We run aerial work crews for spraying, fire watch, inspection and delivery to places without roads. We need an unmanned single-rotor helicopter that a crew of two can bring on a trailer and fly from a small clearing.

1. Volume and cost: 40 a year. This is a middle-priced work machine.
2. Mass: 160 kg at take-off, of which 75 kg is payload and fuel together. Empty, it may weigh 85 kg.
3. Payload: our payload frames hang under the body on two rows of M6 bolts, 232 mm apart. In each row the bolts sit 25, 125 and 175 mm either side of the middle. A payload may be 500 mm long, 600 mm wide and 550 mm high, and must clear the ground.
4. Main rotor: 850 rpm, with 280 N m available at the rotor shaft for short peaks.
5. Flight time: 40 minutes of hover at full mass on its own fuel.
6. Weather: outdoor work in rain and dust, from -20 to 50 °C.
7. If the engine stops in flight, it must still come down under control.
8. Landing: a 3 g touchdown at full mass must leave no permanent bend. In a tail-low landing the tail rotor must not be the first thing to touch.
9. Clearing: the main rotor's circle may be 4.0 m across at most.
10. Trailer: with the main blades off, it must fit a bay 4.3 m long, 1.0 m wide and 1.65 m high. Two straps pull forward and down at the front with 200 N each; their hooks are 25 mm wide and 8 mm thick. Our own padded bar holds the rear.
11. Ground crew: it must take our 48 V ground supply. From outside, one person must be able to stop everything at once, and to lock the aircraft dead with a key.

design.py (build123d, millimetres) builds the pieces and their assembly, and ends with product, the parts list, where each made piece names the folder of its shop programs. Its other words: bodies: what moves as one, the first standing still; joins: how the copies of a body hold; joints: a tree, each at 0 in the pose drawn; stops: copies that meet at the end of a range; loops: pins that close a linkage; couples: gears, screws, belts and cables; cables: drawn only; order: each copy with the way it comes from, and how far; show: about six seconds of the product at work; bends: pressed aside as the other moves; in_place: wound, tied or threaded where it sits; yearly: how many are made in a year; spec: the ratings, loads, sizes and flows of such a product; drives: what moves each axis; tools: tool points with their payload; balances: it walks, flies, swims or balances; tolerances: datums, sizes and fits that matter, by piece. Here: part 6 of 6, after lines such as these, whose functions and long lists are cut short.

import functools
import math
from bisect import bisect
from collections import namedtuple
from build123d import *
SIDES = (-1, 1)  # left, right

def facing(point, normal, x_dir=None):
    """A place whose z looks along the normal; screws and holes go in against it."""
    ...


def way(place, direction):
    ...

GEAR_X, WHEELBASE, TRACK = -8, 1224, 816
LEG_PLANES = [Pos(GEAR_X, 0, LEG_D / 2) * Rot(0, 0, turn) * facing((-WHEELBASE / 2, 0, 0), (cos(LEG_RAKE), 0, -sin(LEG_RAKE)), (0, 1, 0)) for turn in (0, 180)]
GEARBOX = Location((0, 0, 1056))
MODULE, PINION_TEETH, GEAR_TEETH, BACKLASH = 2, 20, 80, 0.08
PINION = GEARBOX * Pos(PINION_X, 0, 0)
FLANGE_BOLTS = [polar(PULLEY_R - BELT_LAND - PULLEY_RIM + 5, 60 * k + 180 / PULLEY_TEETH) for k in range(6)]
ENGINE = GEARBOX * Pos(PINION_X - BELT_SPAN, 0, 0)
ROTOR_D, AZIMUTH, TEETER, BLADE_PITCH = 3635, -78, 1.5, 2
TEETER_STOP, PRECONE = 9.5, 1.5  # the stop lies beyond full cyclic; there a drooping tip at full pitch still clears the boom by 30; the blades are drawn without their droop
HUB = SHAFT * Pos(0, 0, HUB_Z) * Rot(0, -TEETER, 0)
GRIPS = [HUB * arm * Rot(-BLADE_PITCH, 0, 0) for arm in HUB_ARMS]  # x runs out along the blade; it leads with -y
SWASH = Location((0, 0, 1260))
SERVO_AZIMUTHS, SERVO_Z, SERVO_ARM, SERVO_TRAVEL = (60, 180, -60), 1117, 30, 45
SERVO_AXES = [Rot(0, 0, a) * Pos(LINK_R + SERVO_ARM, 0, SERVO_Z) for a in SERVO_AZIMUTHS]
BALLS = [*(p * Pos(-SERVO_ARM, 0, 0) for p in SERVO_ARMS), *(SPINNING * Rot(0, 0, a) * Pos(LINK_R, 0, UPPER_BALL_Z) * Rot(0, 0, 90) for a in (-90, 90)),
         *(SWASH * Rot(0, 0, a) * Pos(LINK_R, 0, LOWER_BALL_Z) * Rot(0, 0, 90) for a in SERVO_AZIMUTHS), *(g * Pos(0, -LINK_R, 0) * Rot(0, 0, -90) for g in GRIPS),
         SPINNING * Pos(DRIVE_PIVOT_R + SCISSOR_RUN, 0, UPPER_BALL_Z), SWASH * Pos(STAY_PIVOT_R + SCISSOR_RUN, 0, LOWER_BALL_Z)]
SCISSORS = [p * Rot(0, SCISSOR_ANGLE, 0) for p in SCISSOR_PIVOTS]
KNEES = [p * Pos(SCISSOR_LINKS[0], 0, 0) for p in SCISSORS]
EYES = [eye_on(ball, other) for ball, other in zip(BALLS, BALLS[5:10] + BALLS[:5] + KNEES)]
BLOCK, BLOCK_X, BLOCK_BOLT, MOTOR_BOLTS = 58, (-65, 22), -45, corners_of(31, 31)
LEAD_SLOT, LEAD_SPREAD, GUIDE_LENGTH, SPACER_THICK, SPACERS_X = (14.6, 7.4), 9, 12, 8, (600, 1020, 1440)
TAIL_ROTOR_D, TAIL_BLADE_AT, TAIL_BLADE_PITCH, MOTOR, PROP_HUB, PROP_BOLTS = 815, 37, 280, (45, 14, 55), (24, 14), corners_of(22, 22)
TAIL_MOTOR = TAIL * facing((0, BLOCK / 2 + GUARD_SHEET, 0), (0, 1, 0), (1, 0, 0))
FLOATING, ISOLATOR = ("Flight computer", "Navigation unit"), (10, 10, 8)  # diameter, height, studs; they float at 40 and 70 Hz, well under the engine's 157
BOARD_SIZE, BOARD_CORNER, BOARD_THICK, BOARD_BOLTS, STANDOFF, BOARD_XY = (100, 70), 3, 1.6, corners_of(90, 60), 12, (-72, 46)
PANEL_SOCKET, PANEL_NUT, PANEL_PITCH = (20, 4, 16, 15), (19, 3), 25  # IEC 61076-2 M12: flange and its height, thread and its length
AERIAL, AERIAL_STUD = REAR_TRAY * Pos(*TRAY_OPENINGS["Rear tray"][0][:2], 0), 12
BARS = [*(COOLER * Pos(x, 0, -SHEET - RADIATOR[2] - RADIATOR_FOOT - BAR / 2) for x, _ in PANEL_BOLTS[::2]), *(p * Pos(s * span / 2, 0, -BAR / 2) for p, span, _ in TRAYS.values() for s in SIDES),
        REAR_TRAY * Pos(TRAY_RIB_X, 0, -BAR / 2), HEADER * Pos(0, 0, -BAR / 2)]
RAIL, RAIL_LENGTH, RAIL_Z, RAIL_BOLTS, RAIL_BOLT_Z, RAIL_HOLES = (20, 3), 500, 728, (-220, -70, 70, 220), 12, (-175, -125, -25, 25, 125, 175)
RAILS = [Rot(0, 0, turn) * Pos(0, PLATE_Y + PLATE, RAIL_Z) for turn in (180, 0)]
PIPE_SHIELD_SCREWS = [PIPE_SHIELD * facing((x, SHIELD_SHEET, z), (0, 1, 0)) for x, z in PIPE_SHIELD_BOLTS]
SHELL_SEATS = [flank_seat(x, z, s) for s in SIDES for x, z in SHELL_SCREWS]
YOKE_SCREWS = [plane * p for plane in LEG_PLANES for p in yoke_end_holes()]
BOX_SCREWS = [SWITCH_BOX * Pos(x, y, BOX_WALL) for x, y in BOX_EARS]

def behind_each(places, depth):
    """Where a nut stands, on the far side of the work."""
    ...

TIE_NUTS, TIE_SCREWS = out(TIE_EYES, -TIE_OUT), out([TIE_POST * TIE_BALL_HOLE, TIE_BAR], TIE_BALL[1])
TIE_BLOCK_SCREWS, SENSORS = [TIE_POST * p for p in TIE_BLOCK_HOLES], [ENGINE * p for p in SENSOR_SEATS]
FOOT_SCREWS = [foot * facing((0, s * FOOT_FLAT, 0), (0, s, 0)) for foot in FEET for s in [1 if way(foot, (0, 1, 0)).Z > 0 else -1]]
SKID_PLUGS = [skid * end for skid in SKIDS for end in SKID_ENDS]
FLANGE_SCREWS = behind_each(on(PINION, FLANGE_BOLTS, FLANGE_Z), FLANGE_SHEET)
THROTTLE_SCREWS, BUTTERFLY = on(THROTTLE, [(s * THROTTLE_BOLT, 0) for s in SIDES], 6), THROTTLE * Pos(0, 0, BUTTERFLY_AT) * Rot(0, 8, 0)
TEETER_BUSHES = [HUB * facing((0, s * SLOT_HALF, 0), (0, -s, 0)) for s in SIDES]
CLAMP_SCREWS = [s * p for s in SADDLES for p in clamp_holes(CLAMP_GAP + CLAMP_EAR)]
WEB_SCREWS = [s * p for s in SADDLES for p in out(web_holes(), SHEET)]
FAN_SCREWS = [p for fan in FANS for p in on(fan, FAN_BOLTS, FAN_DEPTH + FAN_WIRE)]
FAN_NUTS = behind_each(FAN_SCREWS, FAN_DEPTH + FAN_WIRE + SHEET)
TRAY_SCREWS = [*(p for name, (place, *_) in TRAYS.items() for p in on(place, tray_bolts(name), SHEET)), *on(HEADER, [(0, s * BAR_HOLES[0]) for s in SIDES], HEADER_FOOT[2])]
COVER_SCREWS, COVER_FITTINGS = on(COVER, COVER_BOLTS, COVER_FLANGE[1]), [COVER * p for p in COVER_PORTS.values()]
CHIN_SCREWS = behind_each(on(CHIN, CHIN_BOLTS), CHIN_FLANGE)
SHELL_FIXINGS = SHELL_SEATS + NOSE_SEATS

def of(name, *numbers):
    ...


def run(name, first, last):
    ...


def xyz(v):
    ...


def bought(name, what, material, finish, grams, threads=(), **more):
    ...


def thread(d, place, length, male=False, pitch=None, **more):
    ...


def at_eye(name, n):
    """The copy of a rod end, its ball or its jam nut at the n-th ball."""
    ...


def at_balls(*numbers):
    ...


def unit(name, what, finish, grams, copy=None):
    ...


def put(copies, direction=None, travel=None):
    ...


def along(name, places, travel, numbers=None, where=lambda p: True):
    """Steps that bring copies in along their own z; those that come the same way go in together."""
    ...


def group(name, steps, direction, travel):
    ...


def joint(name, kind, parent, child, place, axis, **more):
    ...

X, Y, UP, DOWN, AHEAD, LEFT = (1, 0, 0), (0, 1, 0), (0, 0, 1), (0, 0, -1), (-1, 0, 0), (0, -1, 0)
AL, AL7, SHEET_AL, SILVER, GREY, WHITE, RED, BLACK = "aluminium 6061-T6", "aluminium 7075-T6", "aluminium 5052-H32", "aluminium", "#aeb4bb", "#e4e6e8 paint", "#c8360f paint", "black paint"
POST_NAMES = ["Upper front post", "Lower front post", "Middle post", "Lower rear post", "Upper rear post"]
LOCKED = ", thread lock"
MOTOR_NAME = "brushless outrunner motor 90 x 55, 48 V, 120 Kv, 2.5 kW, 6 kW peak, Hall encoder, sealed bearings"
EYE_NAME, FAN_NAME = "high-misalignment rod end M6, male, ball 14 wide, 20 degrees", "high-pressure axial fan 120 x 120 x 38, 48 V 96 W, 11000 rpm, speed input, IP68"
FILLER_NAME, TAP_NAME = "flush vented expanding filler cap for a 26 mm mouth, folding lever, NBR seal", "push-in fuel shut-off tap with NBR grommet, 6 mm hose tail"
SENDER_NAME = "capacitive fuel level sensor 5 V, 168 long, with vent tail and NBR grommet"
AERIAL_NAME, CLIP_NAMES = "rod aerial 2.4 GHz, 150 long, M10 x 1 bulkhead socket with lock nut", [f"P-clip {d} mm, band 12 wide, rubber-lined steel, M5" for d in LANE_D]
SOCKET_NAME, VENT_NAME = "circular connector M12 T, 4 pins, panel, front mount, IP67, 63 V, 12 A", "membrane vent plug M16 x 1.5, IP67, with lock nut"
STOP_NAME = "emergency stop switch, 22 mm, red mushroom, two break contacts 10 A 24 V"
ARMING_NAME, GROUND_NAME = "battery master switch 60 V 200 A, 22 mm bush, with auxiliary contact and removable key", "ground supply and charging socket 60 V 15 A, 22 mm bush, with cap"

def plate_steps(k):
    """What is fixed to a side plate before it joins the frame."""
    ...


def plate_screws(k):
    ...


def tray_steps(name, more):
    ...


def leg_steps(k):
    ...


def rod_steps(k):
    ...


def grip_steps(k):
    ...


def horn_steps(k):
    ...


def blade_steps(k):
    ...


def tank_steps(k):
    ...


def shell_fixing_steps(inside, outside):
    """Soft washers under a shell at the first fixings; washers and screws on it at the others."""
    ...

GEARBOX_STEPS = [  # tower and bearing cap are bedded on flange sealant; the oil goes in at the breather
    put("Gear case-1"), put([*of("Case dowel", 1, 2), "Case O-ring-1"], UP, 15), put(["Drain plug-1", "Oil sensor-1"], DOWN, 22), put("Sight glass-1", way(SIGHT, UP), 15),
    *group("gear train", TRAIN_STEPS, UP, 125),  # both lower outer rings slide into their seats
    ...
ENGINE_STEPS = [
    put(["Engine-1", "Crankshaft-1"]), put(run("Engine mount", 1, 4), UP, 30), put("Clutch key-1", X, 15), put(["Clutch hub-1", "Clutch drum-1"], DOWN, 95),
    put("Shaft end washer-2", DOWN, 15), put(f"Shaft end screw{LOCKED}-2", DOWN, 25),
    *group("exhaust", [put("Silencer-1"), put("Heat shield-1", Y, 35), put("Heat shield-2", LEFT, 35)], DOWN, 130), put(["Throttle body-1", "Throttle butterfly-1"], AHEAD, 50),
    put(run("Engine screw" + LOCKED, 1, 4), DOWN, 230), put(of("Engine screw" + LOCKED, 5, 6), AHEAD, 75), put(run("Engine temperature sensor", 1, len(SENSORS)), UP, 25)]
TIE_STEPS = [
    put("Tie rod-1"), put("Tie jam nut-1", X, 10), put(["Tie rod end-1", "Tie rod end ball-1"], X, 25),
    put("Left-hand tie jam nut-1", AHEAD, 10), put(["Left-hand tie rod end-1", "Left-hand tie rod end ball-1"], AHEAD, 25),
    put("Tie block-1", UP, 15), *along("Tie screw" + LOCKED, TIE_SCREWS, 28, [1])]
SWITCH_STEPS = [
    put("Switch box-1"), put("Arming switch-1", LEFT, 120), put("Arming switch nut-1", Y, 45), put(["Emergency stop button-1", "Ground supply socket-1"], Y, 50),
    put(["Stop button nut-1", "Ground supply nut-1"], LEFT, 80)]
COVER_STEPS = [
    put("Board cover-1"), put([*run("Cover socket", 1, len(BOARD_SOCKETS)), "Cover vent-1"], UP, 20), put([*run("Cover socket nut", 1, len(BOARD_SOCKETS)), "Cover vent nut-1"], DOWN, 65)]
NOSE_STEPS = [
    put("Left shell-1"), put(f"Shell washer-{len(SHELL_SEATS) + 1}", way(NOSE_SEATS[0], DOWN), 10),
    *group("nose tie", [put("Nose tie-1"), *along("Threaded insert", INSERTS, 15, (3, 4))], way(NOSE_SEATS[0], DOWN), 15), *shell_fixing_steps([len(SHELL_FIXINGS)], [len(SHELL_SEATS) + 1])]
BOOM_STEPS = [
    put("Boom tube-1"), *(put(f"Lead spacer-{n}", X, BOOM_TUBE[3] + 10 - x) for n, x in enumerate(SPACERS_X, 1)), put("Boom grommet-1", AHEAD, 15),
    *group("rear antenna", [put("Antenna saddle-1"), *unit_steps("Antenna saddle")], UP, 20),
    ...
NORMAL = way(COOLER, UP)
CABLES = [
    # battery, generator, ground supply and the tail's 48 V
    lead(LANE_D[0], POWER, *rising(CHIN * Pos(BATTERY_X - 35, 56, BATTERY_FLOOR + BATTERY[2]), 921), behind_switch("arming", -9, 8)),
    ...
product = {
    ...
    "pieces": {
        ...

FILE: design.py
        **bought("Small clip band", CLIP_NAMES[0], "zinc steel", "zinc steel", 5.6, flexible=True), **bought("Small clip liner", CLIP_NAMES[0], "rubber", "black rubber", 1.4, flexible=True),
        **bought("Large clip band", CLIP_NAMES[1], "zinc steel", "zinc steel", 7.3, flexible=True), **bought("Large clip liner", CLIP_NAMES[1], "rubber", "black rubber", 1.9, flexible=True),
        **bought("Tail motor stator", MOTOR_NAME, "aluminium", BLACK, 780, [thread(5, facing((x, y, 0), DOWN), 11) for x, y in MOTOR_BOLTS]),
        **bought("Tail motor bell", MOTOR_NAME, "aluminium", BLACK, 420, [thread(4, Pos(x, y, MOTOR[2]), 10) for x, y in PROP_BOLTS]),
        **bought("Tail propeller", "carbon propeller 32 x 11 inch", "carbon fibre", "black plastic", 170),
        **bought("Radiator", "aluminium radiator 372 x 272 x 58 with thermostat, header tank and 1.1 bar cap, filled", "aluminium", BLACK, 4600),
        **bought("Fan frame", FAN_NAME, "pbt, glass-filled", "black plastic", 280), **bought("Fan impeller", FAN_NAME, "pbt, glass-filled", "dark grey plastic", 180),
        **bought("Fan guard", "wire finger guard for a 120 mm fan", "steel", "chrome", 30),
        **unit("Engine controller", "engine controller 24 V 30 W with twin ignition, crank, air, coolant and two head temperature inputs, CAN, IP67", BLACK, 320),
        **unit("Power unit", "power unit 3 kW, CAN, IP67: generator rectifier, starter drive, battery charger, stop contactors, ground supply contactor held by the key, three fused 48 V outputs, two 24 V converters with five fused outputs", SILVER, 1450),
        **unit("Coolant pump", "brushless coolant pump 24 V 60 W", "black plastic", 520), **unit("Fuel pump", "fuel pump 24 V 30 W with filter and 3 bar regulator", SILVER, 300),
        **unit("Flight computer", "flight computer 24 V 8 W with two supply inputs and three inertial units, three CAN ports, IP67", "#c85a1e paint", 300),
        **unit("Navigation unit", "satellite and inertial navigation unit 24 V 3 W, IP67", "#a01818 paint", 110), **unit("Radio", "data and video radio 24 V 12 W, 25 km, IP67", SILVER, 170),
        **unit("Tail speed controller", "brushless speed controller 48 V 150 A with its own logic supply, CAN, IP67", BLACK, 330),
        **bought("Radio aerial", AERIAL_NAME, "pc", "black plastic", 40, [thread(10, Pos(0, 0, AERIAL_STUD), AERIAL_STUD - 1, True, 1)]),
        **bought("Aerial nut", AERIAL_NAME, "brass", "nickel", 3, [thread(10, Pos(0, 0, 4), 4, pitch=1)]),
        **bought("Isolator", "silicone vibration isolator 10 x 10, two M4 studs 8 long, 5 N/mm", "steel and silicone", "grey rubber", 3.5,
                 [thread(4, Location(), ISOLATOR[2], True), thread(4, Pos(0, 0, sum(ISOLATOR[1:])), ISOLATOR[2], True)]),
        **unit("Front antenna", "satellite antenna, 60 mm, IP67", "white plastic", 70, "Satellite antenna"),
        **bought("Standoff", "hexagon standoff M3 x 12, tapped through", "brass", "nickel", 2, [thread(3, Pos(0, 0, STANDOFF), STANDOFF)]),
        **{name: entry for fitting, what, material, finish, grams in (("Cover socket", SOCKET_NAME, "brass", "nickel", (21, 3)), ("Cover vent", VENT_NAME, "pa6", "black plastic", (4, 1))) for name, entry in {
            **bought(fitting, what, material, finish, grams[0], [thread(PANEL_SOCKET[2], Location(), PANEL_SOCKET[3], True, 1.5)]),
            **bought(f"{fitting} nut", what, material, finish, grams[1], [thread(PANEL_SOCKET[2], Pos(0, 0, PANEL_NUT[1]), PANEL_NUT[1], pitch=1.5)])}.items()},
        **bought("Emergency stop button", STOP_NAME, "pa6", "red plastic", 56, [thread(22, Pos(0, 0, -0.5), 12.5, True, 1.5)]),
        **bought("Stop button nut", STOP_NAME, "pa6", "grey plastic", 4, [thread(22, Pos(0, 0, 6), 6, pitch=1.5)]),
        **bought("Arming switch", ARMING_NAME, "pa6", "red plastic", 120, [thread(22, Pos(0, 0, 9), 9, True, 1.5)]),
        **bought("Arming switch nut", ARMING_NAME, "pa6", "black plastic", 4, [thread(22, Pos(0, 0, 6), 6, pitch=1.5)]),
        **bought("Ground supply socket", GROUND_NAME, "pa6", "black plastic", 30, [thread(22, Pos(0, 0, -0.5), 12.5, True, 1.5)]),
        **bought("Ground supply nut", GROUND_NAME, "pa6", "grey plastic", 4, [thread(22, Pos(0, 0, 6), 6, pitch=1.5)]),
        **bought("Battery", "lithium polymer backup battery 44.4 V 16 Ah with protection board and thermistor", "lithium polymer", "dark grey plastic", 4100),
        **bought("Filler cap", FILLER_NAME, "aluminium", "#1f4fb4 paint", 24), **bought("Filler seal", FILLER_NAME, "rubber NBR", "black rubber", 3),
        **bought("Tank tap", TAP_NAME, "brass", "brass", 48), **bought("Tap seal", TAP_NAME, "rubber NBR", "black rubber", 1),
        **bought("Level sender", SENDER_NAME, "aluminium", SILVER, 55), **bought("Sender seal", SENDER_NAME, "rubber NBR", "black rubber", 1.5),
        **bought("Filler boot", "rubber sleeve 33 x 45 x 19, NBR", "rubber NBR", "black rubber", 16),
        **bought("Header tank", "fuel header tank 0.4 l with air trap, two inlets, two vents and an outlet for 6 mm hose", "HDPE", "white plastic", 140),
        **bought("Shell washer", "rubber washer 5 x 14 x 1.5, EPDM", "rubber EPDM", "dark grey rubber", 0.3),
    },
    "bodies": {
        "frame": ["Side plate-1"],
        "mast": ["Mast-1", *of("Gear key", 1, 2), "Main gear-1", "Gear circlip-1", "Lower mast bearing inner ring-1", "Upper mast bearing inner ring-1", "Drive collar-1",
                 f"Collar screw{LOCKED}-1", "Scissor pin-1", "Damper seat-1", *of("Teeter damper", 1, 2), "Head cap-1", f"Teeter set screw{LOCKED}-1", "Teeter bolt-1", "Teeter washer-1", "Teeter nut-1"],
        "pinion": ["Pinion shaft-1", "Lower pinion bearing inner ring-1", "Upper pinion bearing inner ring-1", "Large pulley-1", *of("Freewheel", 1, 2), "Freewheel key-1", "Pulley key-1",
                   "Seal sleeve-1", "Pulley flange-1", *run("Flange screw" + LOCKED, 1, len(FLANGE_BOLTS)), "Shaft end washer-1", f"Shaft end screw{LOCKED}-1"],
        "crank": ["Crankshaft-1", "Clutch key-1", "Clutch hub-1", "Clutch drum-1", "Shaft end washer-2", f"Shaft end screw{LOCKED}-2"],
        "butterfly": ["Throttle butterfly-1"],
        "hub": ["Hub-1", *(c for name in ("Teeter bush", "Spindle", "Grip washer", "Thrust bearing shaft washer", "Thrust collar", "Spindle screw" + LOCKED) for c in of(name, 1, 2))],
        **{f"blade {n}": [*(f"{name}-{n}" for name in ("Blade grip", "Grip seal", "Grease nipple", "Grease cap", "Cap O-ring", "Thrust bearing rollers", "Pitch horn", "Blade spar", "Root filler", "Blade core",
                                                       "Balance screw" + LOCKED, "Blade tip", *(bolt + part for bolt in ("Drag bolt", "Root bolt") for part in ("", " washer", " nut")),
                                                       *(f"{which} needle bearing {part}" for which in ("Inner", "Outer") for part in ("cup", "needles")))),
                          *(c for name in ("Horn screw" + LOCKED, "Blade skin", "Root cuff", "Root doubler") for c in of(name, 2 * n - 1, 2 * n)),
                          *run("Doubler screw", 5 * n - 4, 5 * n), *run("Doubler nut", 5 * n - 4, 5 * n), *at_balls(7 + n)] for n in (1, 2)},
        "slider": ["Swashplate ball-1"],
        "turning ring": ["Turning ring-1", *of("Ball seat", 1, 2), "Seat circlip-1", "Swashplate bearing inner ring-1", "Inner circlip-1", *at_balls(3, 4, 10)],
        "fixed ring": ["Fixed ring-1", "Swashplate bearing outer ring-1", "Outer circlip-1", *at_balls(5, 6, 7, 11)],
        **{f"servo arm {n}": [f"Servo arm-{n}", *at_balls(n - 1)] for n in (1, 2, 3)},
        **{f"rod {n}": [f"Control rod-{n}", *(at_eye(name, k) for name in ("Rod end", "Jam nut") for k in (n - 1, n + 4))] for n in range(1, 6)},
        **{f"scissor link {n}": [f"Scissor link-{n}"] for n in (1, 2)},
        **{f"scissor knuckle {n}": [f"Scissor knuckle-{n}", f"Scissor pin-{n + 2}", at_eye("Rod end", n + 9), at_eye("Jam nut", n + 9)] for n in (1, 2)},
        "tail rotor": ["Tail motor bell-1", "Tail propeller-1", *run("Propeller screw" + LOCKED, 1, 4)],
    },
    "joins": [
        *([f"Foot-{n + 1}", f"{('Left', 'Right')[n % 2]} leg-{n // 2 + 1}", "weld"] for n in range(4)),  # TIG
        ["Tie-down eye-1", "Left leg-1", "weld"], ["Tie-down eye-2", "Right leg-1", "weld"], ["Guard side-1", "Guard web-1", "weld"], ["Guard side-2", "Guard web-1", "weld"],
        *([f"Leg plug-{n + 1}", f"{('Left', 'Right')[n % 2]} leg-{n // 2 + 1}", "glue"] for n in range(4)),
        *([f"Skid plug-{n + 1}", f"Skid-{n // 2 + 1}", "press"] for n in range(4)),
        *([a, b, "press"] for a, b in [
            ("Case dowel-1", "Gear case-1"), ("Case dowel-2", "Gear case-1"), ("Mast seal-1", "Bearing cap-1"), ("Pinion seal-1", "Gear case-1"), ("Main gear-1", "Mast-1"),
            ("Lower mast bearing inner ring-1", "Mast-1"), ("Upper mast bearing inner ring-1", "Mast-1"), ("Upper mast bearing outer ring-1", "Mast tower-1"), ("Seal sleeve-1", "Pinion shaft-1"),
            ("Lower pinion bearing inner ring-1", "Pinion shaft-1"), ("Upper pinion bearing inner ring-1", "Pinion shaft-1"), ("Upper pinion bearing outer ring-1", "Gearbox lid-1"),
            *((c, wheel) for c in of("Freewheel", 1, 2) for wheel in ("Pinion shaft-1", "Large pulley-1")), *((c, "Engine-1") for c in run("Engine mount", 1, 4)),
            ("Swashplate bearing inner ring-1", "Turning ring-1"), ("Swashplate bearing outer ring-1", "Fixed ring-1"), ("Scissor pin-1", "Drive collar-1"), ("Scissor pin-2", "Stay post-1"),
            ("Scissor pin-3", "Scissor knuckle-1"), ("Scissor pin-4", "Scissor knuckle-2"), ("Teeter bush-1", "Hub-1"), ("Teeter bush-2", "Hub-1"),
            ("Boom grommet-1", "Boom tube-1"), ("Tail grommet-1", "Tail block-1"),
            *((f"{name}-{n}", f"Blade grip-{n}") for name in ("Inner needle bearing cup", "Outer needle bearing cup", "Grip seal") for n in (1, 2)),
            *((f"Post pin-{2 * k + n}", f"{name}-{n}") for k, name in enumerate(POST_NAMES) for n in (1, 2)), *((c, "Boom tube-1") for c in run("Lead spacer", 1, len(SPACERS_X))),
            *((f"Threaded insert-{n + 1}", ("Joint former-1", "Nose tie-1")[n // 2]) for n in range(4)),  # knurled and set hot
            *((f"{name}-{n}", f"Fuel tank-{n}") for name in ("Filler seal", "Filler boot", "Tap seal", "Sender seal") for n in (1, 2))]),  # a filler cap's lever swells its seal, and lets it go for filling
        *([f"{clip} circlip-1", seat + "-1", "snap"] for clip, seat in (("Gear", "Mast"), ("Seat", "Turning ring"), ("Inner", "Turning ring"), ("Outer", "Fixed ring"))),
        *([c, "Fan panel-1", "snap"] for c in of("Grommet", 1, 2)),
        *([a, b, "glue"] for a, b in [
            *((f"Blade skin-{n + 1}", f"Blade {c}-{n // 2 + 1}") for n in range(4) for c in ("spar", "core", "tip")), *((f"Blade {c}-{n}", f"Blade spar-{n}") for c in ("core", "tip") for n in (1, 2)),
            *((f"Root cuff-{n}", f"Blade skin-{n}") for n in range(1, 5)), *((f"Root filler-{n}", f"Blade spar-{n}") for n in (1, 2)),
            *((f"Blade skin-{n + 1}", f"Root filler-{n // 2 + 1}") for n in range(4)),
            ("Blade skin-1", "Blade skin-2"), ("Blade skin-3", "Blade skin-4"),  # epoxy film
            ("Pulley key-1", "Large pulley-1"),  # retaining compound
            ("Reducer sleeve-1", "Boom tube-1"), ("Reducer sleeve-1", "Tail tube-1"), ("Tail block-1", "Tail tube-1"), ("Lead guide-1", "Tail tube-1"), ("Lead guide-2", "Tail tube-1"),
            ("Joint former-1", "Boom tube-1"), ("Antenna saddle-1", "Boom tube-1"), ("Deck seam cover-1", "Left shell-1"), ("Ridge seam cover-1", "Left shell-1"),
            *((f"{side} boom fairing-1", c + "-1") for side in ("Left", "Right") for c in ("Joint former", "Middle former", "Rear former", "Fairing end", "Fin")),
            *((f"Foam pad-{n + 1}", f"Side plate-{n // 2 + 1}") for n in range(4)), ("Foam pad-5", "Front tray-1"), ("Foam pad-6", "Front tray-1"), ("Cover gasket-1", "Rear tray-1")]),
        *([a, b, "clamp"] for a, b in [("Boom clamp-1", "Boom tube-1"), ("Boom clamp-2", "Boom tube-1"), ("Drive collar-1", "Mast-1"), ("Air filter-1", "Throttle body-1"),
                                      *((f"Tank strap-{n + 1}", f"Fuel tank-{n // 2 + 1}") for n in range(4))]),
    ],
    "joints": [
        joint("main rotor", "hinge", "frame", "mast", GEARBOX, DOWN),
        joint("pinion", "hinge", "frame", "pinion", PINION, DOWN),
        joint("crankshaft", "hinge", "frame", "crank", ENGINE, DOWN),
        joint("throttle", "hinge", "frame", "butterfly", BUTTERFLY, Y, range=[0, 80]),
        joint("tail rotor", "hinge", "frame", "tail rotor", TAIL_MOTOR, UP),
        joint("teeter", "hinge", "mast", "hub", HUB, Y, range=[TEETER - TEETER_STOP, TEETER + TEETER_STOP], holds_by=["Teeter damper-1", "Hub-1"]),
        # the disc follows cyclic degree for degree, so that full cyclic leaves 1.5 degrees to the teeter stops, with the rubber rings already stiffening
        # blades, swashplate and links go where the servos put them: the flight computer mixes the three to -2 to 13 degrees of collective with 8 of cyclic,
        # beyond which the fixed ring would meet its scissors. They have no range of their own here
        *(joint(f"blade pitch {k + 1}", "hinge", "hub", f"blade {k + 1}", GRIPS[k], AHEAD) for k in range(2)),
        *(joint(f"servo {k + 1}", "hinge", "frame", f"servo arm {k + 1}", SERVO_AXES[k], Y, range=[-SERVO_TRAVEL, SERVO_TRAVEL]) for k in range(3)),
        joint("collective", "slide", "mast", "slider", SWASH, UP),
        joint("cyclic", "ball", "slider", "turning ring", SWASH, UP),
        joint("swashplate", "hinge", "turning ring", "fixed ring", SWASH, UP),
        *(joint(f"rod {k + 1}", "ball", f"servo arm {k + 1}" if k < 3 else "turning ring", f"rod {k + 1}", EYES[k], DOWN) for k in range(5)),
        *(joint(f"scissor {k + 1}", "hinge", parent, f"scissor link {k + 1}", SCISSORS[k], Y) for k, parent in enumerate(("mast", "frame"))),
        *(joint(f"knee {k + 1}", "hinge", f"scissor link {k + 1}", f"scissor knuckle {k + 1}", KNEES[k], Y) for k in range(2)),
    ],
    "loops": [{"between": pair, "type": "ball", "at": xyz(ball), "axis": xyz(way(ball, Y))} for ball, pair in zip(BALLS[5:], [
        ["rod 1", "fixed ring"], ["rod 2", "fixed ring"], ["rod 3", "fixed ring"], ["rod 4", "blade 1"], ["rod 5", "blade 2"], ["scissor knuckle 1", "turning ring"], ["scissor knuckle 2", "fixed ring"]])],
    "couples": [{"follows": "pinion", "drive": "main rotor", "ratio": -GEAR_TEETH / PINION_TEETH, "between": ["Pinion shaft-1", "Main gear-1"]},
                {"follows": "crankshaft", "drive": "pinion", "between": ["Clutch drum-1", "Large pulley-1"], "belt": "Belt-1"}],
    "stops": [{"joint": "teeter", "at": TEETER + s * TEETER_STOP, "between": ["Hub-1", "Mast-1"]} for s in SIDES],
    "bends": [[c, "Hub-1"] for c in of("Teeter damper", 1, 2)],
    "drives": [{"joint": "main rotor", "by": ["Engine-1", "Crankshaft-1"], "rated": 240, "peak": 300, "speed": 5100},
               {"joint": "tail rotor", "by": ["Tail motor stator-1", "Tail motor bell-1"], "rated": 6, "peak": 12, "speed": 29000},
               {"joint": "throttle", "by": ["Throttle body-1", "Throttle butterfly-1"], "rated": 1, "peak": 2, "speed": 300},
               *({"joint": f"servo {n}", "by": [f"Swashplate servo-{n}", f"Servo arm-{n}"], "rated": 12, "peak": 20, "speed": 300} for n in (1, 2, 3))],
    "tools": [{"on": f"Payload rail-{k + 1}", "at": xyz(RAILS[k] * Pos(0, RAIL_BOLT_Z, 0)), "payload_kg": 75 / 2} for k in range(2)],
    #   The power unit feeds the starter drive from it, through a 100 A slow fuse the tail speed controller (52 A, 125 A peak), and through two 7 A fuses a pair of fans each (4 A).
    #   The ground supply socket charges the battery through a contactor in the power unit. The ground supply feeds its coil by way of the arming switch's auxiliary contact,
    #   on two fused thin cores in the lead between switch and power unit, so that the key cuts battery and ground supply together.
    # 24 V rails: two converters in the power unit, both backed by the battery.
    #   The first, 30 A, feeds each servo (4.4 A at rated torque, 7.3 A at peak; own driver and encoder) by a lead and a 10 A fuse of its own, and the flight computer's second input (2 A fuse).
    #   The second, fused at 10 A, feeds the switching board (6.1 A): through a 7 A fuse and the stop loop the engine controller, the fuel pump (1.3 A each, and each fused at 3)
    #   and the coolant pump (2.5 A, fused at 5), and outside that loop the flight computer's first input (1 A, fused at 2). A MOSFET switches each pump.
    # The stop button's first contact drops the power unit's contactors (0.3 A) for starter, servos, tail drive and fans; its second breaks the board's 7 A branch.
    # The flight computer feeds navigation unit, radio and rotor speed sensor. One CAN bus reaches it from the board and engine controller, a second from the power unit and the servos
    #   (the start command goes by this one), and a third from the tail speed controller alone, which so shares no fuse, lead or bus with the engine. The board reads both level senders and the oil sensor.
    # The engine controller reads the crank sensor, the coolant outlet's and both heads' temperature, each by a lead of its own, and the air sensors in the throttle body; it fires both plugs,
    #   and drives the throttle servo and injector. Its temperatures go out by CAN: they set the fans' speed and the coolant pump, and warn the operator.
    # Between the clips, looms and hoses are laced to the frame, and each hose end has its clamp
    "cables": CABLES,
    "order": [
        *plate_steps(1), put([*run("Cross bar", 1, len(BARS)), *run("Engine bearer", 1, 3), *of("Boom saddle", 1, 2)], LEFT, 20),
        *group("gearbox", GEARBOX_STEPS, LEFT, 30), *plate_screws(1),
        *group("switches", SWITCH_STEPS, Y, 20), *along("Box screw", BOX_SCREWS, 20), *along("Box nut", behind_each(BOX_SCREWS, 0), 15),
        put("Pipe shield-1", Y, 20), *along("Pipe shield screw", PIPE_SHIELD_SCREWS, 20), *along("Pipe shield nut", behind_each(PIPE_SHIELD_SCREWS, 0), 15),
        put("Header tank-1", LEFT, 160), put(run("Tray screw" + LOCKED, len(TRAY_SCREWS) - 1, len(TRAY_SCREWS)), UP, 15),
        *group("engine", ENGINE_STEPS, LEFT, 320), put(run("Mount washer", 1, 4), UP, 10), put(run("Mount screw" + LOCKED, 1, 4), UP, 50),
        {"put": ["Belt-1"], "in_place": "wound"},  # slipped on from below with the flange off and the engine slid aft in its slots
        put("Pulley flange-1", DOWN, 20), *along("Flange screw" + LOCKED, FLANGE_SCREWS, 12),
        *group("tie", TIE_STEPS, LEFT, 58), *along("Tie block screw" + LOCKED, TIE_BLOCK_SCREWS, 55), *along("Tie screw" + LOCKED, TIE_SCREWS, 28, [2]), put("Air filter-1", AHEAD, 20),
        *tray_steps("Front tray", [put(of("Foam pad", 5, 6), DOWN, 15)]),
        *tray_steps("Rear tray", [put("Radio aerial-1", DOWN, 20), put("Aerial nut-1", UP, 20), put(run("Standoff", 1, 4), UP, 10),
                                  put(run("Board screw" + LOCKED, 1, 4), DOWN, 10), put("Switching board-1", UP, 15), put(run("Board screw" + LOCKED, 5, 8), UP, 10),
                                  put("Cover gasket-1", UP, 25), *group("board cover", COVER_STEPS, UP, 40), *along("Cover screw", COVER_SCREWS, 20), put(run("Cover nut", 1, 4), DOWN, 15)]),
        put("Saddle web-1", LEFT, 220), *along("Web screw" + LOCKED, WEB_SCREWS, 15), *tray_steps("Deck", []),
        *group("left plate", plate_steps(0), LEFT, 150), *plate_screws(0),
        *(put(f"Leg yoke-{k + 1}", way(plane, LEFT), 120) for k, plane in enumerate(LEG_PLANES)), *along("Yoke screw" + LOCKED, YOKE_SCREWS, 25), *leg_steps(0), *leg_steps(1),
        *(step for k in range(2) for step in group(f"skid {k + 1}", [put(f"Skid-{k + 1}"), *along("Skid plug", SKID_PLUGS, 20, (2 * k + 1, 2 * k + 2))], AHEAD, WHEELBASE + 150)),  # its round rear plug leads it in
        *along("Foot screw", FOOT_SCREWS, 40), *along("Foot nut", behind_each(FOOT_SCREWS, 0), 10),
        *group("boom", BOOM_STEPS, X, 450), put(f"Boom pin screw{LOCKED}-1", DOWN, 20), put(of("Boom clamp", 1, 2), UP, 50), *along("Clamp screw" + LOCKED, CLAMP_SCREWS, 50),

        put("Radiator-1", NORMAL, 40),
        *group("fans", [put("Fan panel-1"), put(of("Grommet", 1, 2), NORMAL, 10), *(put([f"Fan frame-{n}", f"Fan impeller-{n}"], NORMAL, 30) for n in range(1, 5)), put(run("Fan guard", 1, 4), NORMAL, 10),
                        *along("Fan screw", FAN_SCREWS, 55), *along("Fan nut", FAN_NUTS, 10)], NORMAL, 30), put(run("Panel screw" + LOCKED, 1, 4), NORMAL, 80),
        *group("battery", [put("Battery case-1"), put("Battery-1", UP, 200)], DOWN, 40), *along("Battery case screw" + LOCKED, CHIN_SCREWS, 25), *tank_steps(0), *tank_steps(1),
        put("Damper seat-1", UP, 70), put("Teeter damper-1", UP, 60),
        *group("head", [put("Hub-1"), *along("Teeter bush", TEETER_BUSHES, 12), *grip_steps(0), *grip_steps(1)], way(HUB, UP), 60),
        put("Teeter bolt-1", way(HUB, Y), 80), put("Teeter washer-1", way(HUB, LEFT), 20), put("Teeter nut-1", way(HUB, LEFT), 20),
        put("Teeter damper-2", UP, 15), put("Head cap-1", UP, 25), put(f"Teeter set screw{LOCKED}-1", UP, 35),  # the cap takes thread lock too
        *horn_steps(0), *horn_steps(1), *rod_steps(3), *rod_steps(4),
        *shell_fixing_steps(range(1, len(SHELL_SEATS) + 1), []), *group("left shell", NOSE_STEPS, LEFT, 260), put("Right shell-1", Y, 260),
        *shell_fixing_steps([], [*range(1, len(SHELL_SEATS) + 1), len(SHELL_FIXINGS)]), put(["Deck seam cover-1", "Ridge seam cover-1"], UP, 10), put(of("Filler boot", 1, 2), UP, 150),
        *blade_steps(0), *blade_steps(1),
    ],
    "show": [{"move": {"throttle": 30, "main rotor": 180, "tail rotor": 720}, "seconds": 1.2},
             {"move": {"throttle": 70, "main rotor": 720, "tail rotor": 2880, "servo 1": 16, "servo 2": 16, "servo 3": 16}, "seconds": 1.6, "steady": True},
             {"move": {"main rotor": 1260, "tail rotor": 5040, "servo 1": 16, "servo 2": -12, "servo 3": 16, "teeter": 4}, "seconds": 1.6, "steady": True},
             {"move": {"throttle": 0, "main rotor": 1800, "tail rotor": 7200, "servo 1": 0, "servo 2": 0, "servo 3": 0, "teeter": 0}, "seconds": 1.8}],
    "tolerances": {"together": [["Gear case", "Gearbox lid"]]},  # the dowel holes are reamed once more through both at assembly; the programs finish each piece alone
    "spec": {"grams": 85000, "volts": 48, "celsius": [-20, 50], "use": "vehicle, outdoor", "rpm": 850,
             "loads": [{"joint": "main rotor", "newton_metres": 280}]},
}
